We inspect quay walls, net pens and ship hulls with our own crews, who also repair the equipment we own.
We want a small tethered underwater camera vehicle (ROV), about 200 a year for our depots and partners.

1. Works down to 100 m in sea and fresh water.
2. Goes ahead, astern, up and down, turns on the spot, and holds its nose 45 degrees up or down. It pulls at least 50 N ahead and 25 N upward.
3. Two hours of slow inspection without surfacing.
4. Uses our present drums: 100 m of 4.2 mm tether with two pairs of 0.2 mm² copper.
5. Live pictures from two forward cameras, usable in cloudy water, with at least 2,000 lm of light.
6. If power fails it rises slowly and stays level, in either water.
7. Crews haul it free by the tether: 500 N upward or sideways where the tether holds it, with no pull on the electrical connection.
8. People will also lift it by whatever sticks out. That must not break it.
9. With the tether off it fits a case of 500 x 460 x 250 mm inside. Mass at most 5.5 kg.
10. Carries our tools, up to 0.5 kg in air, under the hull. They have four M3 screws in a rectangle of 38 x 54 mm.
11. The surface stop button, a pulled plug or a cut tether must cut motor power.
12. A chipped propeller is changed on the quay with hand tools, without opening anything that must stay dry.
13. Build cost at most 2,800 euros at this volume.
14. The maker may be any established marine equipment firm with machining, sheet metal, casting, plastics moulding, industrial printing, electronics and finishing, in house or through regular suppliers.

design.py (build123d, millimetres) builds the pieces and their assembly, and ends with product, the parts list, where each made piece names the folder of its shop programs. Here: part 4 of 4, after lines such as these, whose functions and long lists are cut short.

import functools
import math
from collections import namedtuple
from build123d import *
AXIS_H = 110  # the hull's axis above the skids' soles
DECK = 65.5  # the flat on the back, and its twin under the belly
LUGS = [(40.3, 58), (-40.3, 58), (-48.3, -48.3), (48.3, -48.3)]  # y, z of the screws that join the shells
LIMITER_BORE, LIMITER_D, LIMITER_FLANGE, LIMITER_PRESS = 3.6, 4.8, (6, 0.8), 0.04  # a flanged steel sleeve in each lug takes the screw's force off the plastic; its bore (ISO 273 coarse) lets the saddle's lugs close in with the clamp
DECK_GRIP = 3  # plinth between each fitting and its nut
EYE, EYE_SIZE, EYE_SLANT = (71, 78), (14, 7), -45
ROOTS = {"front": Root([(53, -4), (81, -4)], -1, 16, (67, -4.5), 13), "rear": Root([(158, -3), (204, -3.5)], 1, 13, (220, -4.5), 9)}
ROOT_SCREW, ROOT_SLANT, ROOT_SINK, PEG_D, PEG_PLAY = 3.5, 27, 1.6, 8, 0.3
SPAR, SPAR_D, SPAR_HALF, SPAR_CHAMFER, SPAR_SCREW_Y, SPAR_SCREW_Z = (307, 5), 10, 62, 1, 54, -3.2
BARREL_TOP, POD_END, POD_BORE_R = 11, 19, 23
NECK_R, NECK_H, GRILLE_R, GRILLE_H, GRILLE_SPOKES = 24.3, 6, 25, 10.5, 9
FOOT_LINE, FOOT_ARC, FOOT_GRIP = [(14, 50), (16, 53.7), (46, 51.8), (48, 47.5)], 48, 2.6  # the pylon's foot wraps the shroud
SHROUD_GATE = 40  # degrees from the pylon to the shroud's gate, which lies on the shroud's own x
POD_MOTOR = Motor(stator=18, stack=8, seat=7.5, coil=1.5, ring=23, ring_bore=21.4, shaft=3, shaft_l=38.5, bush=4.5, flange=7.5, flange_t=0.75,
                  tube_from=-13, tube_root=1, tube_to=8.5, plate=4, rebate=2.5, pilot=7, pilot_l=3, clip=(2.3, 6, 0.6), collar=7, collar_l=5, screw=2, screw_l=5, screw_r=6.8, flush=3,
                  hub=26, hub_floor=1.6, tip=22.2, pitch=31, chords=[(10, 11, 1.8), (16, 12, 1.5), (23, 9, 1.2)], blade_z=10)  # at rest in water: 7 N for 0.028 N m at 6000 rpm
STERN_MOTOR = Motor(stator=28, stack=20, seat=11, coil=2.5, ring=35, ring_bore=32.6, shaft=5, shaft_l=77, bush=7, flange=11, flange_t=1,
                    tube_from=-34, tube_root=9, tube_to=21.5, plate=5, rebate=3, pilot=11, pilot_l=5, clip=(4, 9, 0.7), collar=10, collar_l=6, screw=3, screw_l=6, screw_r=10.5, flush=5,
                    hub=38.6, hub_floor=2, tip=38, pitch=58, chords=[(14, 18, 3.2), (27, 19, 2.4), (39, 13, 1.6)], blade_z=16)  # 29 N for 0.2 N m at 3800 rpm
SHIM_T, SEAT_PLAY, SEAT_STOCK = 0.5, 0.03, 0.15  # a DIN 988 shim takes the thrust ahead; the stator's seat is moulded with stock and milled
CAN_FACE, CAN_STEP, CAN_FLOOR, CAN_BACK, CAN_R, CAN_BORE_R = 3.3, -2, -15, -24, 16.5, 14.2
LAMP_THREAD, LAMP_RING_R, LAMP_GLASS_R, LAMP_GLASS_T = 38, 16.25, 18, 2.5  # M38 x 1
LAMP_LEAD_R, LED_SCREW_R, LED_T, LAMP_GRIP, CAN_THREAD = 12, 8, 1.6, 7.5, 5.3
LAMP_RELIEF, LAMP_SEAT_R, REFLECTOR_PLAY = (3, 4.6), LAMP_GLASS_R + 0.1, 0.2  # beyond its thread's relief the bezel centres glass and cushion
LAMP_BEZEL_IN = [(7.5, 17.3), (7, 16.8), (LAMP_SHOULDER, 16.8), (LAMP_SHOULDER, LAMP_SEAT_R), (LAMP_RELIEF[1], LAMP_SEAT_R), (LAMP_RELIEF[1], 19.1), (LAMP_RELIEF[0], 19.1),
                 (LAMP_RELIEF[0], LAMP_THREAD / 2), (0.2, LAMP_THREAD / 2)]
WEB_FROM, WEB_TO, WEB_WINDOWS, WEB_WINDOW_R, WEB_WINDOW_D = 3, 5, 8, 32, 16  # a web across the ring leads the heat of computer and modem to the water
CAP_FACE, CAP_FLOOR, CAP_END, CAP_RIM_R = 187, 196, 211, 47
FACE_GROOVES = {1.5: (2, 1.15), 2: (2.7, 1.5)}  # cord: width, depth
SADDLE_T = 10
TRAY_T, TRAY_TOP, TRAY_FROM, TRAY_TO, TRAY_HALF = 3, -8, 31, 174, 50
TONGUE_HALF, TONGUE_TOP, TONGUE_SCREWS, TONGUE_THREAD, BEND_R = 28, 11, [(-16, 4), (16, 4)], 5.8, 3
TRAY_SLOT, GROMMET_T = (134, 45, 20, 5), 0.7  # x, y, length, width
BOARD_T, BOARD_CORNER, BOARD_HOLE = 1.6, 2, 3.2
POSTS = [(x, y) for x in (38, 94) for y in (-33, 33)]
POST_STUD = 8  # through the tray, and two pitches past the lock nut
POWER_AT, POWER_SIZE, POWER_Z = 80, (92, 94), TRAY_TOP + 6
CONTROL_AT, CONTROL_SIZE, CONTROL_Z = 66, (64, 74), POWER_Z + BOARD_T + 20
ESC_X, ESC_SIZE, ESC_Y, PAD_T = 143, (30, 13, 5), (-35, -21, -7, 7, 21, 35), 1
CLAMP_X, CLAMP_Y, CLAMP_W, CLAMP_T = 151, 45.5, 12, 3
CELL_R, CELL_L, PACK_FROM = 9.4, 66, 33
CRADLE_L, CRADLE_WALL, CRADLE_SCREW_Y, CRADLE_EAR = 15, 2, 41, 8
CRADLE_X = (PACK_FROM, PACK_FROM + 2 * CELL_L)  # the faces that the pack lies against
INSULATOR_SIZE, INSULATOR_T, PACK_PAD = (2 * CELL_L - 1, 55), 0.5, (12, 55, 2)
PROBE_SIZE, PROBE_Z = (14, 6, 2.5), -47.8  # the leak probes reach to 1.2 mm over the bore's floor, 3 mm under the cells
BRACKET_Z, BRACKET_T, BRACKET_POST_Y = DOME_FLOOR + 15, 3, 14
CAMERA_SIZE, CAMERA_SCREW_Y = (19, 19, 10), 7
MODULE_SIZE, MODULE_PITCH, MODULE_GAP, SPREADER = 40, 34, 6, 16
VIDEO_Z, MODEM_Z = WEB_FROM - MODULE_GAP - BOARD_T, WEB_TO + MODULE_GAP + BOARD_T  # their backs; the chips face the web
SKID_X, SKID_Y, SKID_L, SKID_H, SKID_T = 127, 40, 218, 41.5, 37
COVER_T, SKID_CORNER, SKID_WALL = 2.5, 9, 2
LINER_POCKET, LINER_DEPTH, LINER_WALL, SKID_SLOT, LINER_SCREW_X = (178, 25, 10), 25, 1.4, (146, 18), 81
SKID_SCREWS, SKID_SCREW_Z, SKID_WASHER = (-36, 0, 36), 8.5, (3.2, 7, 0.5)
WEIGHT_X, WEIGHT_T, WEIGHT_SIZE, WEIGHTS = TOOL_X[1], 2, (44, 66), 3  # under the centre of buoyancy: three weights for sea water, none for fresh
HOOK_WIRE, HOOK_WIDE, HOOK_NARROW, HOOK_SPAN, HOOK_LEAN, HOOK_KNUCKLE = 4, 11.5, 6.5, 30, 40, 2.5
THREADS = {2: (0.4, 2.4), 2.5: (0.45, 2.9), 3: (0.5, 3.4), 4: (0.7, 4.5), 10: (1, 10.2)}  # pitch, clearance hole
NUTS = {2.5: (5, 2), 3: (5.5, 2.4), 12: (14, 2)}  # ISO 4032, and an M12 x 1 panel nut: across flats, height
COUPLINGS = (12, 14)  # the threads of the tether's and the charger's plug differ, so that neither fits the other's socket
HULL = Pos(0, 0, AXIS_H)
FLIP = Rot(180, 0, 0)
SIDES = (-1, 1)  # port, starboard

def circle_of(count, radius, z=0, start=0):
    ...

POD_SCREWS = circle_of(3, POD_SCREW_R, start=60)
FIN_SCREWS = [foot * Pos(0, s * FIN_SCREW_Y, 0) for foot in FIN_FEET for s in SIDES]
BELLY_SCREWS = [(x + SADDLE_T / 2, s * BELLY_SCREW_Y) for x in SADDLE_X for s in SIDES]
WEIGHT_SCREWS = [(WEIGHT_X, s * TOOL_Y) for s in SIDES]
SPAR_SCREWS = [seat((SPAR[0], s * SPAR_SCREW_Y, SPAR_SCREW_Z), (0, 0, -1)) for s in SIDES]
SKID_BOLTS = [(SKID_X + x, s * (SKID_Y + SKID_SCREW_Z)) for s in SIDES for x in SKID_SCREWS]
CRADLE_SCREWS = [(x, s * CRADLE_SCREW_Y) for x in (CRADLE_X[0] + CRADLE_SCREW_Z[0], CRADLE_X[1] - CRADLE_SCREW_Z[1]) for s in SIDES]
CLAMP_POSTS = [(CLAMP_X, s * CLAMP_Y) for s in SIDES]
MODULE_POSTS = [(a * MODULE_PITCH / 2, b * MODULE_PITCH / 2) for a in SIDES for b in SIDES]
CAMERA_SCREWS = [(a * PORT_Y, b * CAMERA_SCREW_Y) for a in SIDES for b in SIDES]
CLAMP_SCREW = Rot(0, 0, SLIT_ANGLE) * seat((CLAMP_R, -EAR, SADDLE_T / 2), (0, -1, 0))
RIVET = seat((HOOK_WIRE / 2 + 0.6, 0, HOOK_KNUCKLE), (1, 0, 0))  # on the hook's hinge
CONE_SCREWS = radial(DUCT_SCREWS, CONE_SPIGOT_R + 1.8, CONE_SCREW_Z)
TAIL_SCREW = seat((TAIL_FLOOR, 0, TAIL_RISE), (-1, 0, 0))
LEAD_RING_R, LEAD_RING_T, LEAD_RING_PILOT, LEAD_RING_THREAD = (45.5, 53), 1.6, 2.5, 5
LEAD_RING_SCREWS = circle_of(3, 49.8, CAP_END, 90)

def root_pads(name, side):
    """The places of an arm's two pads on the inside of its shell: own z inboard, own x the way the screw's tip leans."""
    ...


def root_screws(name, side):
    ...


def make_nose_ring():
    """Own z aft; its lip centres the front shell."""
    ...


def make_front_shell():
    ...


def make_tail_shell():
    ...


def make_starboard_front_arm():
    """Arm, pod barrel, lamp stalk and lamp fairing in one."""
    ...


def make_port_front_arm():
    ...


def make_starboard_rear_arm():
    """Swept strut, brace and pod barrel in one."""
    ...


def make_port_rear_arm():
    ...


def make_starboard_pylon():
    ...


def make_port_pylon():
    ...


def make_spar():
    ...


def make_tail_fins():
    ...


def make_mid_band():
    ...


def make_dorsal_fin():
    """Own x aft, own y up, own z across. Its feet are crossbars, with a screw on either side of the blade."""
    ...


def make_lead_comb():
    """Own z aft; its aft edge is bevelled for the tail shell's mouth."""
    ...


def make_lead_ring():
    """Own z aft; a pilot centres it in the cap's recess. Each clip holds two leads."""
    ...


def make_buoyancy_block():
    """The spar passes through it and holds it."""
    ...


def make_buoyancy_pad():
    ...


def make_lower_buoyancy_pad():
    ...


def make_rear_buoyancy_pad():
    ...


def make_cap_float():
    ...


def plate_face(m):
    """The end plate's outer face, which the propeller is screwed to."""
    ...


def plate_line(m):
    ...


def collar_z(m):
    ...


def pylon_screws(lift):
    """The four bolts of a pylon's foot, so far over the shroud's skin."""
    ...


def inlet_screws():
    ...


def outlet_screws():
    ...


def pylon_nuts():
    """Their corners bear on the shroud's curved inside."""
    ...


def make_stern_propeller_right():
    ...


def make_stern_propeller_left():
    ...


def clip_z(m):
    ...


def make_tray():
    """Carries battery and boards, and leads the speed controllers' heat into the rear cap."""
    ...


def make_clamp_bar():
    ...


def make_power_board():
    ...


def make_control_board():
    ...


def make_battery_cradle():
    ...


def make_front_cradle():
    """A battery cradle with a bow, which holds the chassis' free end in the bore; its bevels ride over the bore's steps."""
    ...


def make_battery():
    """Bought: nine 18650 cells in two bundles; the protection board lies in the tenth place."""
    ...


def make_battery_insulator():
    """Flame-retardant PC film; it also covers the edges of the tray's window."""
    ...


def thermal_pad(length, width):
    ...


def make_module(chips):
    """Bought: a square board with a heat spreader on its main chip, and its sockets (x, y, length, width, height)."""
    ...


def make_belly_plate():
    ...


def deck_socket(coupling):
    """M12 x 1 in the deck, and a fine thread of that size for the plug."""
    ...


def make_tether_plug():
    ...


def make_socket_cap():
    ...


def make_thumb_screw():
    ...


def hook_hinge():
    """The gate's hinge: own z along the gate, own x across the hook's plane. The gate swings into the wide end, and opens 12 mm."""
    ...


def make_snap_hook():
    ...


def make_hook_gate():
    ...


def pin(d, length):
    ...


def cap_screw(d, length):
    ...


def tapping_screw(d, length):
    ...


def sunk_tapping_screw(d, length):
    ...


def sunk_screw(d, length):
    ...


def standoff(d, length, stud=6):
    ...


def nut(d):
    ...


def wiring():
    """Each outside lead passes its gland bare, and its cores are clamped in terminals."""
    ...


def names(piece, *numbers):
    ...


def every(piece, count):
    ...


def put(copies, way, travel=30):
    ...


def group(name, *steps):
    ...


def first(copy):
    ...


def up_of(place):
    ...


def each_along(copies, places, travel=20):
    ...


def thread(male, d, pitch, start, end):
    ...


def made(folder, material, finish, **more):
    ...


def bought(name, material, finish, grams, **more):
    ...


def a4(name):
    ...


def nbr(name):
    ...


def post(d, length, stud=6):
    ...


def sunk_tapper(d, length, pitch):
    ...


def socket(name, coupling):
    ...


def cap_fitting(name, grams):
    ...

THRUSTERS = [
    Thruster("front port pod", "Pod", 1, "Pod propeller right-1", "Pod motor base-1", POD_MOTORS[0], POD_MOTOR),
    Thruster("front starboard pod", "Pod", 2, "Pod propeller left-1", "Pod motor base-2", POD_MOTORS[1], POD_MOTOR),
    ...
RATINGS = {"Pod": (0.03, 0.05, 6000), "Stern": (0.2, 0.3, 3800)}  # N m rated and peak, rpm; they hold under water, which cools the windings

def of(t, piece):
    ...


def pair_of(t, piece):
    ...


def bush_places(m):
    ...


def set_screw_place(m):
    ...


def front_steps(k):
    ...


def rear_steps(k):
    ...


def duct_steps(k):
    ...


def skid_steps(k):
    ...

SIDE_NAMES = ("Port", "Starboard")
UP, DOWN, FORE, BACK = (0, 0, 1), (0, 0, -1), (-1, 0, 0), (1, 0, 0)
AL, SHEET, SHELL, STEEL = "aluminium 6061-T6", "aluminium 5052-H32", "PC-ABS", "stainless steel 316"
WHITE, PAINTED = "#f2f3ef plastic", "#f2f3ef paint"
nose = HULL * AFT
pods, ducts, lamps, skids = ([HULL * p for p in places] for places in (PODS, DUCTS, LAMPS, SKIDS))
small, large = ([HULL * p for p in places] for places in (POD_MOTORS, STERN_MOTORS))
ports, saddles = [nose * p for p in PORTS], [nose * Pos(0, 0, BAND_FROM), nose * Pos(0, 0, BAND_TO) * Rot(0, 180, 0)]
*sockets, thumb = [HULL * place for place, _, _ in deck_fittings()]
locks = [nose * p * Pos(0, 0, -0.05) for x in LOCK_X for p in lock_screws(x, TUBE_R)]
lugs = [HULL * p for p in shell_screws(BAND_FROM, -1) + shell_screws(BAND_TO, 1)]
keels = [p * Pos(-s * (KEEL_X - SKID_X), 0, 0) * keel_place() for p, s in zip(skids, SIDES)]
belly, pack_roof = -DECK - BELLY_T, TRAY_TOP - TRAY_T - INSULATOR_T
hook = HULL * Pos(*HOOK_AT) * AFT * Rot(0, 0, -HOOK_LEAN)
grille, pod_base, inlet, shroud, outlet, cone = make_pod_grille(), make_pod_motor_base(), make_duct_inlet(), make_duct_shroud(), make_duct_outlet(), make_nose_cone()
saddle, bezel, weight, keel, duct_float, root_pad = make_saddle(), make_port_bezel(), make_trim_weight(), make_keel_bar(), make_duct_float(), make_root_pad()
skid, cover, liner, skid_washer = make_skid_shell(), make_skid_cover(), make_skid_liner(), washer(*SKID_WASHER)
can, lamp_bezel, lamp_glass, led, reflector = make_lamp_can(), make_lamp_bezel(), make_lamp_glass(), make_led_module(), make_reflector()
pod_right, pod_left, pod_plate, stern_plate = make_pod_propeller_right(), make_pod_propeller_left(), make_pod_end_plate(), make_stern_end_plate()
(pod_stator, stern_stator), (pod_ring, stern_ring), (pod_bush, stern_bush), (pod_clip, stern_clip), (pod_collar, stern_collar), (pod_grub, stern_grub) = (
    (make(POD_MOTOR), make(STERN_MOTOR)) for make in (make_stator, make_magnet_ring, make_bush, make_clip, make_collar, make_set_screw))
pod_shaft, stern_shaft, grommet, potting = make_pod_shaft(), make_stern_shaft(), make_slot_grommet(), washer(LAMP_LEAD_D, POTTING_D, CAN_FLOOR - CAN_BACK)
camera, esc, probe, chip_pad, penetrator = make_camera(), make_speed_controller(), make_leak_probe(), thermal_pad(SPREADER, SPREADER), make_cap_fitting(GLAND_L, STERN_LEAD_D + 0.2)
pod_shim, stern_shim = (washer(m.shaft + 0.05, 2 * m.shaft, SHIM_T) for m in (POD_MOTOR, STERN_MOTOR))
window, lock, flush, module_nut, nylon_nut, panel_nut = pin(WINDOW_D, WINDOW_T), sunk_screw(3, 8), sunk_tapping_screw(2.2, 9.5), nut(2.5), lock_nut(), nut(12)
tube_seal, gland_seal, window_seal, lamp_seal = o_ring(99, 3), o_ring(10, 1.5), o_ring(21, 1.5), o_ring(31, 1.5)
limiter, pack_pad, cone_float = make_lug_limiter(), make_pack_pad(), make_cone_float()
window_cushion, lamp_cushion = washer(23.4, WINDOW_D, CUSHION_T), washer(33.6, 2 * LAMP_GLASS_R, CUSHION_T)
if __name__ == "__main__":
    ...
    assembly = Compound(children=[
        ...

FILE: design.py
        *[nose * Pos(*p, BRACKET_Z + BRACKET_T) * cap_screw(2, 6) for p in CAMERA_SCREWS],  # Camera screw
        *[nose * Pos(*p, z) * FLIP * standoff(2.5, MODULE_GAP) for z in (WEB_FROM, WEB_TO + MODULE_GAP) for p in MODULE_POSTS],  # Module post
        *[nose * p * chip_pad for p in (Pos(0, 0, WEB_FROM) * FLIP, Pos(0, 0, WEB_TO))],  # Chip pad
        nose * Pos(0, 0, VIDEO_Z) * make_module([(8, 17.5, 9, 5, 4), (8, -17.5, 9, 5, 4), (-17.5, 0, 5, 10, 4), (17.5, 0, 5, 10, 4), (-6, 12, 10, 5, 1.2)]),  # Video computer-1
        nose * Pos(0, 0, MODEM_Z) * FLIP * make_module([(13, -2, 7, 10, 5), (-17.5, 0, 5, 9, 4), (8, 17.5, 9, 5, 4), (-2, -13, 9, 6, 4)]),  # Tether modem-1
        *[nose * Pos(*p, VIDEO_Z) * FLIP * cap_screw(2.5, 6) for p in MODULE_POSTS],  # Module screw
        *[nose * Pos(*p, MODEM_Z) * module_nut for p in MODULE_POSTS],  # Module nut
        HULL * make_tray(),  # Tray-1
        *[nose * Pos(*p, CAP_FACE - TRAY_T) * FLIP * cap_screw(3, 8) for p in TONGUE_SCREWS],  # Tray screw
        HULL * Pos(PACK_FROM + CELL_L, 0, pack_roof) * make_battery_insulator(),  # Battery insulator-1
        *[HULL * Pos(PACK_FROM + CELL_L + s * (INSULATOR_SIZE[0] - PACK_PAD[0] - 2) / 2, 0, pack_roof) * pack_pad for s in SIDES],  # Pack pad
        nose * Pos(0, 0, PACK_FROM) * make_battery(),  # Battery-1
        nose * Pos(0, 0, CRADLE_X[0]) * make_front_cradle(),  # Front cradle-1
        nose * Pos(0, 0, CRADLE_X[1]) * Rot(0, 180, 0) * make_battery_cradle(),  # Battery cradle-1
        *[HULL * Pos(*p, TRAY_TOP) * tapping_screw(2.9, 9.5) for p in CRADLE_SCREWS],  # Cradle screw
        *[nose * Pos(0, PROBE_Z, x) * probe for x in (PACK_FROM - CRADLE_WALL, CAP_FACE)],  # Leak probe
        HULL * Pos(ESC_X, 0, TRAY_TOP) * thermal_pad(ESC_SIZE[0], ESC_Y[-1] - ESC_Y[0] + ESC_SIZE[1] - 0.5),  # Thermal pad-1
        *[HULL * Pos(ESC_X, y, TRAY_TOP + PAD_T) * esc for y in ESC_Y],  # Speed controller
        *[HULL * Pos(*p, TRAY_TOP) * standoff(3, 6, POST_STUD) for p in POSTS + CLAMP_POSTS],  # Short post
        *[HULL * Pos(*p, TRAY_TOP - TRAY_T) * FLIP * nylon_nut for p in POSTS + CLAMP_POSTS],  # Post nut
        *[HULL * Pos(TRAY_SLOT[0], s * TRAY_SLOT[1], TRAY_TOP) * grommet for s in SIDES],  # Slot grommet
        HULL * Pos(CLAMP_X, 0, POWER_Z) * make_clamp_bar(),  # Clamp bar-1
        HULL * Pos(POWER_AT, 0, POWER_Z) * make_power_board(),  # Power board-1
        *[HULL * Pos(*p, POWER_Z + BOARD_T) * standoff(3, 20) for p in POSTS],  # Long post
        HULL * Pos(CONTROL_AT, 0, CONTROL_Z) * make_control_board(),  # Control board-1
        *[HULL * Pos(*p, z) * cap_screw(3, 6) for z, places in ((CONTROL_Z + BOARD_T, POSTS), (POWER_Z + CLAMP_T, CLAMP_POSTS)) for p in places],  # Post screw
        nose * make_nose_ring(),  # Nose ring-1
        HULL * make_front_shell(),  # Front shell-1
        HULL * make_mid_band(),  # Mid band-1
        HULL * make_tail_shell(),  # Tail shell-1
        *[p * limiter for p in lugs],  # Lug limiter
        *[p * Pos(0, 0, LIMITER_FLANGE[1]) * cap_screw(3, 10) for p in lugs],  # Shell screw
        HULL * make_port_front_arm(),  # Port front arm-1
        HULL * make_starboard_front_arm(),  # Starboard front arm-1
        HULL * make_port_rear_arm(),  # Port rear arm-1
        HULL * make_starboard_rear_arm(),  # Starboard rear arm-1
        HULL * make_port_pylon(),  # Port pylon-1
        HULL * make_starboard_pylon(),  # Starboard pylon-1
        *[HULL * p * root_pad for name in ROOTS for s in SIDES for p in root_pads(name, s)],  # Root pad
        *[HULL * p * sunk_tapping_screw(ROOT_SCREW, ROOTS["front"].screw_l) for s in SIDES for p in root_screws("front", s)],  # Front root screw
        *[HULL * p * sunk_tapping_screw(ROOT_SCREW, ROOTS["rear"].screw_l) for s in SIDES for p in root_screws("rear", s)],  # Rear root screw
        HULL * Pos(SPAR[0], 0, SPAR[1]) * Location(Plane.XZ) * make_spar(),  # Spar-1
        *[HULL * p * sunk_screw(3, 12) for p in SPAR_SCREWS],  # Spar screw
        HULL * make_tail_fins(),  # Tail fins-1
        HULL * TAIL_SCREW * tapping_screw(4.2, 16),  # Tail screw-1
        HULL * make_buoyancy_pad(),  # Buoyancy pad-1
        HULL * FLIP * make_lower_buoyancy_pad(),  # Lower buoyancy pad-1
        HULL * make_rear_buoyancy_pad(),  # Rear buoyancy pad-1
        HULL * make_buoyancy_block(),  # Buoyancy block-1
        nose * make_cap_float(),  # Cap float-1
        nose * make_lead_comb(),  # Lead comb-1
        nose * make_lead_ring(),  # Lead ring-1
        *[nose * Pos(0, 0, LEAD_RING_T) * p * cap_screw(2, 6) for p in LEAD_RING_SCREWS],  # Lead ring screw
        HULL * Location(Plane.XZ) * make_dorsal_fin(),  # Dorsal fin-1
        *[HULL * p * cap_screw(4, 12) for p in FIN_SCREWS],  # Fin screw
        sockets[0] * deck_socket(COUPLINGS[0]),  # Deck socket-1
        sockets[1] * deck_socket(COUPLINGS[1]),  # Charging socket-1
        sockets[0] * Pos(0, 0, 3) * make_tether_plug(),  # Tether plug-1
        sockets[1] * Pos(0, 0, 3) * make_socket_cap(),  # Socket cap-1
        *[p * Pos(0, 0, -DECK_GRIP) * FLIP * panel_nut for p in sockets],  # Socket nut
        thumb * make_thumb_screw(),  # Thumb screw-1
        thumb * Pos(0, 0, -DECK_GRIP) * FLIP * nut(3),  # Thumb nut-1
        hook * make_snap_hook(),  # Snap hook-1
        hook * make_hook_gate(),  # Hook gate-1
        hook * Location(hook_hinge()[0]) * RIVET * pin(1.5, HOOK_WIRE + 1.2),  # Hook rivet-1
        *[p * pod_base for p in pods],  # Pod motor base
        *[p * end * Pos(0, 0, POD_END) * grille for end in (Pos(), FLIP) for p in pods],  # Pod grille
        *[p * Pos(0, 0, POD_END + NECK_H) * q * tapping_screw(2.2, 19) for p in pods for q in POD_SCREWS],  # Pod top screw
        *[p * FLIP * Pos(0, 0, POD_END + NECK_H) * q * tapping_screw(2.2, 13) for p in pods for q in POD_SCREWS],  # Pod bottom screw
        *[p * pod_stator for p in small],  # Pod stator
        *[p * q * pod_bush for p in small for q in bush_places(POD_MOTOR)],  # Pod bush
        *[p * pod_ring for p in small],  # Pod magnet ring
        *[p * pod_plate for p in small],  # Pod end plate
        *[p * Pos(0, 0, plate_line(POD_MOTOR)[0][0] - SHIM_T) * pod_shim for p in small],  # Pod shim
        *[p * pod_shaft for p in small],  # Pod shaft
        *[p * Pos(0, 0, clip_z(POD_MOTOR)) * pod_clip for p in small],  # Pod clip
        *[p * set_screw_place(POD_MOTOR) * pod_grub for p in small],  # Pod collar screw
        *[p * Pos(0, 0, collar_z(POD_MOTOR)) * pod_collar for p in small],  # Pod collar
        *[small[k] * pod_right for k in (0, 3)],  # Pod propeller right
        *[small[k] * pod_left for k in (1, 2)],  # Pod propeller left
        *[p * q * cap_screw(2, POD_MOTOR.screw_l) for p in small for q in circle_of(2, POD_MOTOR.screw_r, plate_face(POD_MOTOR) + POD_MOTOR.hub_floor)],  # Pod propeller screw
        *[p * Rot(0, 0, SHROUD_GATE) * shroud for p in ducts],  # Duct shroud
        *[p * inlet for p in ducts],  # Duct inlet
        *[p * duct_float for p in ducts],  # Duct float
        *[p * outlet for p in ducts],  # Duct outlet
        *[p * cone_float for p in ducts],  # Cone float
        *[p * cone for p in ducts],  # Nose cone
        *[p * q * Pos(0, 0, -0.2) * flush for p in ducts for q in inlet_screws()],  # Inlet screw
        *[p * q * Pos(0, 0, -0.2) * flush for p in ducts for q in outlet_screws()],  # Outlet screw
        *[p * q * tapping_screw(2.2, 6.5) for p in ducts for q in CONE_SCREWS],  # Cone screw
        *[p * q * cap_screw(3, 10) for p in ducts for q in pylon_screws(FOOT_GRIP)],  # Pylon screw
        *[p * q * nylon_nut for p in ducts for q in pylon_nuts()],  # Pylon nut
        *[p * stern_stator for p in large],  # Stern stator
        *[p * q * stern_bush for p in large for q in bush_places(STERN_MOTOR)],  # Stern bush
        *[p * stern_ring for p in large],  # Stern magnet ring
        *[p * stern_plate for p in large],  # Stern end plate
        *[p * Pos(0, 0, plate_line(STERN_MOTOR)[0][0] - SHIM_T) * stern_shim for p in large],  # Stern shim
        *[p * stern_shaft for p in large],  # Stern shaft
        *[p * Pos(0, 0, clip_z(STERN_MOTOR)) * stern_clip for p in large],  # Stern clip
        *[p * set_screw_place(STERN_MOTOR) * stern_grub for p in large],  # Stern collar screw
        *[p * Pos(0, 0, collar_z(STERN_MOTOR)) * stern_collar for p in large],  # Stern collar
        large[0] * make_stern_propeller_right(),  # Stern propeller right-1
        large[1] * make_stern_propeller_left(),  # Stern propeller left-1
        *[p * q * cap_screw(3, STERN_MOTOR.screw_l) for p in large for q in circle_of(2, STERN_MOTOR.screw_r, plate_face(STERN_MOTOR) + STERN_MOTOR.hub_floor)],  # Stern propeller screw
        *[p * can for p in lamps],  # Lamp can
        *[p * Pos(LAMP_LEAD_R, 0, CAN_BACK) * potting for p in lamps],  # Lamp potting
        *[p * Pos(0, 0, CAN_FLOOR) * led for p in lamps],  # LED module
        *[p * q * cap_screw(2, 5) for p in lamps for q in circle_of(2, LED_SCREW_R, CAN_FLOOR + LED_T, 90)],  # LED screw
        *[p * Pos(0, 0, CAN_FLOOR + LED_T) * reflector for p in lamps],  # Reflector
        *[p * Pos(0, 0, CAN_FACE - FACE_GROOVES[1.5][1] / 2) * lamp_seal for p in lamps],  # Lamp seal
        *[p * Pos(0, 0, CAN_FACE) * lamp_glass for p in lamps],  # Lamp glass
        *[p * Pos(0, 0, CAN_FACE + LAMP_GLASS_T) * lamp_cushion for p in lamps],  # Lamp cushion
        *[p * lamp_bezel for p in lamps],  # Lamp bezel
        *[p * Pos(0, 0, CAN_BACK - LAMP_GRIP) * FLIP * cap_screw(3, 12) for p in lamps],  # Lamp screw
        HULL * Pos(SKID_X, 0, belly) * make_belly_plate(),  # Belly plate-1
        *[HULL * Pos(*p, belly) * FLIP * sunk_screw(4, 12) for p in BELLY_SCREWS],  # Belly screw
        *[p * skid for p in skids],  # Skid shell
        *[p * cover for p in skids],  # Skid cover
        *[p * liner for p in skids],  # Skid liner
        *[p * keel for p in keels],  # Keel bar
        *[p * Pos(s * LINER_SCREW_X, 0, LINER_DEPTH) * FLIP * tapping_screw(2.9, 9.5) for p in skids for s in SIDES],  # Liner screw
        *[HULL * Pos(*p, belly - SKID_WALL - 0.1) * FLIP * nylon_nut for p in SKID_BOLTS],  # Skid nut
        *[HULL * Pos(*p, -DECK) * skid_washer for p in SKID_BOLTS],  # Skid washer
        *[HULL * Pos(*p, SKID_WASHER[2] - DECK) * cap_screw(3, 10) for p in SKID_BOLTS],  # Skid screw
        *[HULL * Pos(WEIGHT_X, 0, belly - WEIGHT_T * (k + 1)) * weight for k in range(WEIGHTS)],  # Trim weight
        *[HULL * Pos(*p, belly - WEIGHTS * WEIGHT_T) * FLIP * cap_screw(3, 10) for p in WEIGHT_SCREWS],  # Weight screw
    ])

    pod_kit = "brushless outrunner motor kit 1808, 800 KV, 11.1 V 5 A, potted for water"
    stern_kit = "brushless outrunner motor kit 2820, 400 KV, 11.1 V 13 A, potted for water"
    hook_kit = "snap hook 52 x 4 with spring gate, A4, 1.2 kN"
    collar_thread = lambda m: [thread(False, m.screw, THREADS[m.screw][0], (0, m.collar / 2, -m.collar_l / 2), (0, m.shaft / 2, -m.collar_l / 2))]
    flush_screw = sunk_tapper(2.2, 9.5, 0.8)
    plug_thread, cap_thread = ([thread(False, d, 1, (0, 0, 0), (0, 0, 10))] for d in COUPLINGS)
    product = {
        "name": "WhiteShark Max tethered underwater ROV",
        "yearly": 200,
        "pieces": {
            "Pressure tube": made("pressure_tube", AL, "black anodised aluminium"),
            "Front ring": made("front_ring", AL, "black anodised aluminium"),
            "Rear cap": made("rear_cap", AL, "black anodised aluminium"),
            "Saddle": made("saddle", AL, "anodised aluminium"),
            "Dome": made("dome", "PC", "#15152a plastic"),
            "Port bezel": made("port_bezel", AL, "#8fb4cf anodised aluminium"),
            "Camera bracket": made("camera_bracket", SHEET, "aluminium"),
            "Tray": made("tray", SHEET, "aluminium"),
            "Clamp bar": made("clamp_bar", SHEET, "aluminium"),
            "Battery cradle": made("battery_cradle", "PA12", "white plastic"),
            "Front cradle": made("front_cradle", "PA12", "white plastic"),
            "Battery insulator": made("battery_insulator", "PC", "black plastic"),
            "Lead comb": made("lead_comb", "PA12", "white plastic"),
            "Lead ring": made("lead_ring", "PA12", "white plastic"),
            "Power board": made("power_board", "FR4", "green plastic"),
            "Control board": made("control_board", "FR4", "green plastic"),
            "Nose ring": made("nose_ring", "PA12", PAINTED),
            "Front shell": made("front_shell", SHELL, WHITE),
            "Mid band": made("mid_band", "PA12", PAINTED),
            "Tail shell": made("tail_shell", SHELL, WHITE),
            **{f"{side} {strut_name}": made(f"{side} {strut_name}".lower().replace(" ", "_"), "PA12", PAINTED) for side in SIDE_NAMES for strut_name in ("front arm", "rear arm", "pylon")},
            "Root pad": made("root_pad", "PA12", "white plastic"),
            "Spar": made("spar", AL, "anodised aluminium"),
            "Tail fins": made("tail_fins", "PA12", PAINTED),
            "Buoyancy block": made("buoyancy_block", "foam", "#e8d9a8 foam"),
            "Buoyancy pad": made("buoyancy_pad", "foam", "#e8d9a8 foam"),
            "Lower buoyancy pad": made("lower_buoyancy_pad", "foam", "#e8d9a8 foam"),
            "Rear buoyancy pad": made("rear_buoyancy_pad", "foam", "#e8d9a8 foam"),
            "Cap float": made("cap_float", "foam", "#e8d9a8 foam"),
            "Cone float": made("cone_float", "foam", "#e8d9a8 foam"),
            "Dorsal fin": made("dorsal_fin", AL, PAINTED),
            "Pod motor base": made("pod_motor_base", "PC", "#15152a plastic"),
            "Pod grille": made("pod_grille", "PC", "#d5d9db plastic"),
            "Pod end plate": made("pod_end_plate", AL, "red anodised aluminium"),
            "Pod shaft": made("pod_shaft", STEEL, "stainless steel"),
            "Stern shaft": made("stern_shaft", STEEL, "stainless steel"),
            "Pod propeller right": made("pod_propeller_right", "PA12", "black plastic"),
            "Pod propeller left": made("pod_propeller_left", "PA12", "black plastic"),
            "Duct shroud": made("duct_shroud", SHELL, WHITE),
            "Duct inlet": made("duct_inlet", SHELL, "#9dbad6 paint"),
            "Duct outlet": made("duct_outlet", SHELL, "#46617f plastic"),
            "Duct float": made("duct_float", "foam", "#e8d9a8 foam"),
            "Nose cone": made("nose_cone", "PA12", "#9dbad6 paint"),
            "Stern end plate": made("stern_end_plate", AL, "red anodised aluminium"),
            "Stern propeller right": made("stern_propeller_right", "PA12", "grey plastic"),
            "Stern propeller left": made("stern_propeller_left", "PA12", "grey plastic"),
            "Lamp can": made("lamp_can", AL, "anodised aluminium", threads=[thread(True, LAMP_THREAD, 1, (0, 0, CAN_FACE), (0, 0, CAN_STEP))]),

            "Lamp bezel": made("lamp_bezel", AL, "#8fb4cf anodised aluminium", threads=[thread(False, LAMP_THREAD, 1, (0, 0, LAMP_BEZEL_IN[-1][0]), (0, 0, LAMP_RELIEF[0]))]),
            "Belly plate": made("belly_plate", SHEET, "black anodised aluminium"),
            "Skid shell": made("skid_shell", "ABS", WHITE),
            "Skid cover": made("skid_cover", "ABS", WHITE),
            "Skid liner": made("skid_liner", "ABS", "#1d1f2b plastic"),
            "Trim weight": made("trim_weight", "stainless steel 316", "black paint"),
            "Keel bar": made("keel_bar", STEEL, "stainless steel"),
            "Pod stator": bought(pod_kit, "electrical steel, copper, epoxy", "copper", 11),
            "Pod magnet ring": bought(pod_kit, "steel, neodymium magnets, coated", "black paint", 11),
            "Stern stator": bought(stern_kit, "electrical steel, copper, epoxy", "copper", 64),
            "Stern magnet ring": bought(stern_kit, "steel, neodymium magnets, coated", "#b5303c paint", 51),
            "Pod bush": bought("flanged plain bush 3 x 4.5 x 5, flange 7.5, for running under water", "PPS, fibre-filled", "dark grey plastic", 0.1),
            "Stern bush": bought("flanged plain bush 5 x 7 x 5, flange 11, for running under water", "PPS, fibre-filled", "dark grey plastic", 0.3),
            "Pod shim": bought("shim ring DIN 988 3 x 6 x 0.5, A4", STEEL, "stainless steel", 0.1),
            "Stern shim": bought("shim ring DIN 988 5 x 10 x 0.5, A4", STEEL, "stainless steel", 0.2),
            "Lug limiter": bought("flanged compression limiter for M3, knurled, 3.6 x 4.8 x 3, flange 6 x 0.8, A4", STEEL, "stainless steel", 0.3),
            "Saddle key": bought("square-ended parallel key DIN 6885 B 3 x 3 x 28, A4", STEEL, "stainless steel", 2),
            "Pod clip": a4("DIN6799 2.3"), "Stern clip": a4("DIN6799 4"),
            "Pod collar": bought("shaft collar DIN 705 A, 3 x 7 x 5, M2, A4", "stainless steel 316", "stainless steel", 1.2, threads=collar_thread(POD_MOTOR)),
            "Stern collar": bought("shaft collar DIN 705 A, 5 x 10 x 6, M3, A4", "stainless steel 316", "stainless steel", 2.7, threads=collar_thread(STERN_MOTOR)),
            "Battery": bought("lithium-ion battery pack 3S3P 18650 of 20 A cells, 11.1 V 9 Ah 60 A, with XT60 plug, protection board and thermistor", "lithium-ion cells", "blue plastic", 450),
            "Speed controller": bought("reversible brushless speed controller 20 A, 7 to 17 V, with XT30 and JST-GH plugs and three screw terminals for the motor", "FR4", "#20242c plastic", 11),
            "Thermal pad": bought("self-adhesive thermal pad 30 x 82 x 1.2", "silicone", "pink rubber", 7),
            "Chip pad": bought("self-adhesive thermal pad 16 x 16 x 1.2", "silicone", "pink rubber", 0.7),
            "Pack pad": bought("self-adhesive EPDM foam pad 12 x 55 x 2", "foam", "black foam", 0.2),
            "Slot grommet": bought("oval rubber grommet for a 20 x 5 slot, 3 mm panel", "rubber", "black rubber", 0.2),
            "Camera": bought("camera module 19 x 19, 1080p, 95 degree lens, 3.3 V 0.5 W", "plastic, glass", "black plastic", 9,
                             threads=[thread(False, 2, 0.4, (0, s * CAMERA_SCREW_Y, 0), (0, s * CAMERA_SCREW_Y, -5)) for s in SIDES]),
            "Video computer": bought("dual-camera video computer module 40 x 40 with heat spreader, 5 V 3 W", "FR4", "#1d6b3a plastic", 20),
            "Tether modem": bought("power-line Ethernet modem module 40 x 40 with heat spreader, 5 V 1.5 W", "FR4", "#1d4f8c plastic", 16),
            "Leak probe": bought("self-adhesive leak sensor probe 14 x 6", "FR4", "blue plastic", 0.5),
            "Depth sensor": cap_fitting("depth and temperature sensor 30 bar, I2C, 3.3 V, M10 x 1", 6),
            "Relief valve": cap_fitting("pressure relief valve M10 x 1, opens at 0.5 bar inside, with vacuum test port", 8),
            "Penetrator": cap_fitting("compression cable gland M10 x 1, cable 3 to 4 mm, 300 m", 5),
            "Deck socket": socket("underwater bulkhead socket M12, 4 contacts, 5 A, with potted lead", COUPLINGS[0]),
            "Charging socket": socket("underwater bulkhead socket with M14 coupling, 2 contacts, 5 A, with potted lead", COUPLINGS[1]),
            "Socket nut": bought("thin panel nut M12x1, hexagon 14, 2 thick, A4", "stainless steel 316", "stainless steel", 1, threads=[thread(False, 12, 1, (0, 0, 0), (0, 0, NUTS[12][1]))]),
            "Tether plug": bought("underwater cable plug M12, 4 contacts", "TPU", "#1a1c33 plastic", 10, threads=plug_thread),
            "Socket cap": bought("sealing cap M14 for the charging socket", AL, "aluminium", 12, threads=cap_thread),
            "Thumb screw": bought("lobed thumb screw M3 x 6 with long collar, A4, for the cap's lanyard", "stainless steel 316", "stainless steel", 6, threads=[thread(True, 3, 0.5, (0, 0, 0), (0, 0, -6))]),
            "Snap hook": bought(hook_kit, "stainless steel 316", "#c9b49a metal", 9),
            "Hook gate": bought(hook_kit, "stainless steel 316", "#c9b49a metal", 4),
            "Hook rivet": bought(hook_kit, "stainless steel 316", "#c9b49a metal", 0.1),
            "Window": bought("toughened glass window 27 x 4", "glass", "#8fd8cf glass", 5.7),
            "Lamp glass": bought("plano-convex toughened glass lens 36 x 7.5", "glass", "clear", 11.5),
            "LED module": bought("LED module 12 V 10 W, 1200 lm, with current regulator and thermal cut-back, on aluminium", "aluminium", "#f3e36b plastic", 2),
            "Lamp potting": bought("marine epoxy potting compound", "epoxy resin", "black plastic", 0.1),
            "Reflector": bought("LED reflector 28 x 16.5, 60 degrees", "PC", "chrome", 1.4),
            "Window cushion": bought("PTFE washer 23.4 x 27 x 0.5", "PTFE", "black plastic", 0.2),
            "Lamp cushion": bought("PTFE washer 33.6 x 36 x 0.5", "PTFE", "white plastic", 0.2),
            "Bracket post": post(3, 15), "Short post": post(3, 6, POST_STUD), "Long post": post(3, 20), "Module post": post(2.5, MODULE_GAP),
            "Tube seal": nbr("ORING 99x3"), "Dome seal": nbr("ORING 98x2"), "Penetrator seal": nbr("ORING 10x1.5"),
            "Window seal": nbr("ORING 21x1.5"), "Lamp seal": nbr("ORING 31x1.5"),
            "Lock screw": a4("ISO10642 M3x8"), "Saddle screw": a4("ISO4762 M3x25"), "Dome screw": a4("ISO4762 M3x12"), "Bezel screw": a4("ISO4762 M2x8"),
            "Bracket screw": a4("ISO4762 M3x8"), "Camera screw": a4("ISO4762 M2x6"), "Module screw": a4("ISO4762 M2.5x6"), "Tray screw": a4("ISO4762 M3x8"),
            "Cradle screw": a4("TAPPING 2.9x9.5"), "Post screw": a4("ISO4762 M3x6"), "Shell screw": a4("ISO4762 M3x10"), "Fin screw": a4("ISO4762 M4x12"),
            "Tail screw": a4("TAPPING 4.2x16"), "Spar screw": a4("ISO10642 M3x12"), "Pod top screw": a4("TAPPING 2.2x19"), "Pod bottom screw": a4("TAPPING 2.2x13"),
            "Inlet screw": flush_screw, "Outlet screw": flush_screw, "Cone screw": a4("TAPPING 2.2x6.5"), "Pylon screw": a4("ISO4762 M3x10"), "Liner screw": a4("TAPPING 2.9x9.5"),
            "Pod propeller screw": a4("ISO4762 M2x5"), "Stern propeller screw": a4("ISO4762 M3x6"), "Pod collar screw": a4("ISO4026 M2x3"), "Stern collar screw": a4("ISO4026 M3x4"),
            "LED screw": a4("ISO4762 M2x5"), "Lamp screw": a4("ISO4762 M3x12"), "Belly screw": a4("ISO10642 M4x12"), "Skid screw": a4("ISO4762 M3x10"),
            "Weight screw": a4("ISO4762 M3x10"), "Skid washer": a4("ISO7089 M3"), "Skid nut": a4("ISO10511 M3"), "Thumb nut": a4("ISO4032 M3"), "Post nut": a4("ISO10511 M3"),
            "Pylon nut": a4("ISO10511 M3"), "Module nut": a4("ISO4032 M2.5"), "Lead ring screw": a4("ISO4762 M2x6"),
            **{f"{name.title()} root screw": sunk_tapper(ROOT_SCREW, root.screw_l, 1.3) for name, root in ROOTS.items()},
        },
        "bodies": {"frame": ["Pressure tube-1"],
                   **{f"{t.joint} rotor": [*(of(t, piece) for piece in ("end plate", "shim", "magnet ring", "shaft", "clip", "collar", "collar screw")), t.propeller, *pair_of(t, "propeller screw")] for t in THRUSTERS}},
        # The saddles' screws and the shells' screws are drawn up to 0.6 N m; the tube's ribs take the pull along it, and the limiters the shell screws' force
        "joins": [
            *[join for t in THRUSTERS for join in ([of(t, "stator"), t.base, "glue"], [of(t, "magnet ring"), of(t, "end plate"), "glue"], [of(t, "shaft"), of(t, "end plate"), "press"],
                                                   [of(t, "shim"), of(t, "end plate"), "glue"], *([bush, t.base, "press"] for bush in pair_of(t, "bush")))],
            *[[saddle_copy, "Pressure tube-1", "clamp"] for saddle_copy in every("Saddle", 2)],
            *[[copy, "Thermal pad-1", "glue"] for copy in ["Tray-1", *every("Speed controller", 6)]],
            *[join for k in (1, 2) for join in ([f"Duct float-{k}", f"Duct inlet-{k}", "glue"], [f"Cone float-{k}", f"Duct outlet-{k}", "glue"],
                                                [f"Lamp potting-{k}", f"Lamp can-{k}", "glue"], [f"Skid cover-{k}", f"Skid shell-{k}", "glue"])],
            ["Leak probe-1", "Front cradle-1", "glue"], ["Leak probe-2", "Rear cap-1", "glue"],
            *[[copy, "Front ring-1", "glue"] for copy in every("Chip pad", 2)],
            *[[f"{pad}-1", "Pressure tube-1", "glue"] for pad in ("Buoyancy pad", "Lower buoyancy pad", "Rear buoyancy pad")],
            *[[copy, "Front shell-1" if k < len(LUGS) else "Tail shell-1", "press"] for k, copy in enumerate(every("Lug limiter", len(lugs)))],
            ["Battery insulator-1", "Tray-1", "glue"], *[[copy, "Battery insulator-1", "glue"] for copy in every("Pack pad", 2)],
            ["Lead comb-1", "Pressure tube-1", "glue"], ["Cap float-1", "Rear cap-1", "glue"],
            ["Nose ring-1", "Front ring-1", "snap"],
            ["Hook rivet-1", "Hook gate-1", "press"],
            ["Snap hook-1", "Dorsal fin-1", "linked"],
        ],
        "joints": [{"name": t.joint, "type": "hinge", "on": "frame", "moves": f"{t.joint} rotor", "at": list((HULL * t.place).position), "axis": list(up_of(t.place))} for t in THRUSTERS],
        "drives": [{"joint": t.joint, "by": [of(t, "stator"), of(t, "magnet ring")], "rated": RATINGS[t.kind][0], "peak": RATINGS[t.kind][1], "speed": 6 * RATINGS[t.kind][2], "brake": False} for t in THRUSTERS],
        # Empty, it floats level with a little lift to spare. A tool takes the place of trim weights and keel bars, or brings its own float. Under way the four pods hold pitch and roll.
        "tools": [{"on": "Belly plate-1", "at": [SKID_X, 0, AXIS_H + belly], "payload_kg": 0.5}],
        "balances": True,
        "tolerances": {"Saddle": {"features": [{"at": [0, 0, SADDLE_T / 2], "size": "JS8"}]}},
        # Supply rails and what hangs on them
        #   11.1 V, 50 A: battery > XT60 > two 25 A fuses side by side, main switch and shunt on the power board. All loads at their peak take 48.4 A.
        #     Six speed controllers, each behind its own blade fuse and on an XT30 lead: pods 5 A (fuse 7.5 A), ducts 13 A (fuse 15 A).
        #     Each controller feeds its motor's three phases from its screw terminals, by one lead through a penetrator. No brakes and no encoders.
        #     Two lamps, 0.9 A each, fused and dimmed by the power board, each on a lead through a penetrator.
        #     The microcontroller reads the shunt and the battery's voltage over the link lead, and throttles a drive that takes too much.
        #   12 V, 15 mA: surface station and its stop button > tether's second pair > deck socket > relay on the power board, which closes the main switch.
        #     The stop button, a pulled plug or a cut tether drops the relay, which shorts the switch's gates. No contact of the socket carries the battery's voltage.
        #   12.6 V, 3 A: charging socket > penetrator > fuse and diode on the power board > battery. The diode keeps the socket dead and ends the charge at 4.1 V a cell.
        #   5 V, 2 A: converter on the power board, behind its own fuse > control board (link lead), modem (modem lead), video computer (video lead), and from that both cameras.
        #   3.3 V, 0.1 A: regulator on the control board > microcontroller, inertial unit, depth sensor (I2C lead), front and rear leak probe (a lead each).
        #     The plugs differ, so that none fits another's socket: depth sensor 4 ways, link lead 5, video lead 6, modem lead 7.
        #   Signals: control board > six pulse leads; control board <> video computer <> Ethernet lead <> modem <> power board <> deck socket <> tether's first pair.
        "cables": wiring(),
        "order": [
            first("Pressure tube-1"), put("Saddle key-1", DOWN),
            put("Saddle-1", FORE, 120), put("Saddle-2", BACK, 100), *each_along(every("Saddle screw", 2), [p * CLAMP_SCREW for p in saddles], 30),
            group("band", first("Mid band-1"), put([*every("Socket nut", 2), "Thumb nut-1"], DOWN, 10), put(["Deck socket-1", "Charging socket-1", "Thumb screw-1"], UP)),
            put("@band", BACK, 130), put(["Buoyancy pad-1", "Rear buoyancy pad-1"], UP, 60), put(["Lower buoyancy pad-1", "Lead comb-1"], DOWN, 60),
            group("front", first("Front shell-1"), put(names("Lug limiter", 1, 2, 3, 4), FORE), *front_steps(1), *front_steps(2)),
            put("@front", FORE, 170), put(names("Shell screw", 1, 2, 3, 4), FORE, 40),
            group("tail", first("Tail shell-1"), put(names("Lug limiter", 5, 6, 7, 8), BACK), *rear_steps(1), *rear_steps(2),
                  put("Tail fins-1", BACK, 80), put("Tail screw-1", FORE, 220), put("Buoyancy block-1", FORE, 220), put("Spar-1", (0, 1, 0), 130), *duct_steps(1), *duct_steps(2)),
            group("chassis", first("Rear cap-1"), put(every("Penetrator seal", 12), BACK), put([*every("Penetrator", 10), "Depth sensor-1", "Relief valve-1"], BACK),
                  put("Cap float-1", BACK), put("Lead ring-1", BACK), put(every("Lead ring screw", 3), BACK),
                  put("Tube seal-4", FORE), put("Tube seal-3", FORE), put(["Tray-1", "Leak probe-2"], FORE), put(every("Tray screw", 2), FORE),
                  put([*every("Short post", 6), *every("Slot grommet", 2)], UP), put(every("Post nut", 6), DOWN), put("Battery insulator-1", DOWN), put(every("Pack pad", 2), DOWN),
                  group("pack", first("Battery-1"), put("Front cradle-1", FORE), put("Battery cradle-1", BACK), put("Leak probe-1", FORE)),
                  put("@pack", DOWN, 80), put(every("Cradle screw", 4), UP), put("Thermal pad-1", UP), put(every("Speed controller", 6), UP),
                  put(["Clamp bar-1", "Power board-1"], UP), put(every("Long post", 4), UP), put("Control board-1", UP), put(every("Post screw", 6), UP)),
            # While the chassis stands behind the tube and the tail behind that, all ten leads go through their glands and into their terminals; then the hull is closed
            put("@chassis", BACK, 200),
            group("nose", first("Dome-1"), *[put(every(piece, 2), FORE) for piece in ("Window seal", "Window", "Window cushion", "Port bezel")], put(every("Bezel screw", 16), FORE),
                  put(every("Bracket post", 2), BACK, 50),
                  group("cameras", first("Camera bracket-1"), put(every("Camera", 2), FORE), put(every("Camera screw", 4), BACK)),
                  put("@cameras", BACK, 60), put(every("Bracket screw", 2), BACK),
                  group("ring", first("Front ring-1"), put(["Dome seal-1", "Chip pad-1"], FORE), put("Tube seal-1", BACK), put(["Tube seal-2", "Chip pad-2"], BACK),
                        put(names("Module post", 1, 2, 3, 4), FORE), put(names("Module post", 5, 6, 7, 8), BACK), put("Video computer-1", FORE), put(every("Module screw", 4), FORE),
                        put("Tether modem-1", BACK), put(every("Module nut", 4), BACK)),
                  put("@ring", BACK, 40), put(every("Dome screw", 6), BACK, 40)),
            put("@nose", FORE, 50), *each_along(every("Lock screw", 6), locks),
            # The six forward leads are now pressed into the comb and the ring's clips; the four coils close into their wells as the tail comes on
            put("@tail", BACK, 100), put(names("Shell screw", 5, 6, 7, 8), BACK, 40), put("Nose ring-1", FORE, 70),
            group("fin", first("Dorsal fin-1"), {**put("Snap hook-1", FORE, 50), "turn": {"at": list(hook.position), "axis": list(FORE), "angle": 95}},
                  put("Hook gate-1", -Plane(hook * Location(hook_hinge()[0])).y_dir, 10), put("Hook rivet-1", BACK, 10)),
            put("@fin", UP), put(every("Fin screw", 4), UP, 20),
            group("skids", first("Belly plate-1"), *skid_steps(1), *skid_steps(2)),
            put("@skids", DOWN), put(every("Belly screw", 4), DOWN, 60), *[put(copy, DOWN, 50) for copy in every("Trim weight", WEIGHTS)], put(every("Weight screw", 2), DOWN, 50),
            put(["Tether plug-1", "Socket cap-1"], UP),
        ],
        "show": [
            {"light": True, "seconds": 0.5},
            {"move": dict(zip([t.joint for t in THRUSTERS], (720, -720, -720, 720, 0, 0))), "seconds": 1.5, "steady": True},
            {"move": dict(zip([t.joint for t in THRUSTERS], (900, -900, -900, 900, -1080, 1080))), "seconds": 1.5, "steady": True},
            {"move": dict(zip([t.joint for t in THRUSTERS], (1080, -1080, -1080, 1080, -1800, 360))), "seconds": 1.2, "steady": True},
            {"move": dict(zip([t.joint for t in THRUSTERS], (360, -360, -720, 720, -2160, 720))), "seconds": 1.5, "steady": True},
        ],
        "spec": {
            "grams": 4500,
            "volts": 11.1, "watts": 45, "run_hours": 2, "ip": 68,  # watts: slow cruising with dimmed lamps; full ahead takes 200 W
            "loads": [*[{"on": "Dorsal fin-1", "newtons": 500, "way": way, "at": [EYE[0], 0, AXIS_H + EYE[1]]} for way in ([0, 0, 1], [0, 1, 0])],
                      *[{"on": f"Duct inlet-{k}", "newtons": 30, "way": [-1, 0, 0]} for k in (1, 2)],
                      *[{"on": copy, "newtons": 48, "way": [0, 0, 1]} for copy in ("Duct shroud-1", "Lamp bezel-1", "Pod grille-7")]],  # lifted by a duct, a lamp or a rear pod
        },
    }
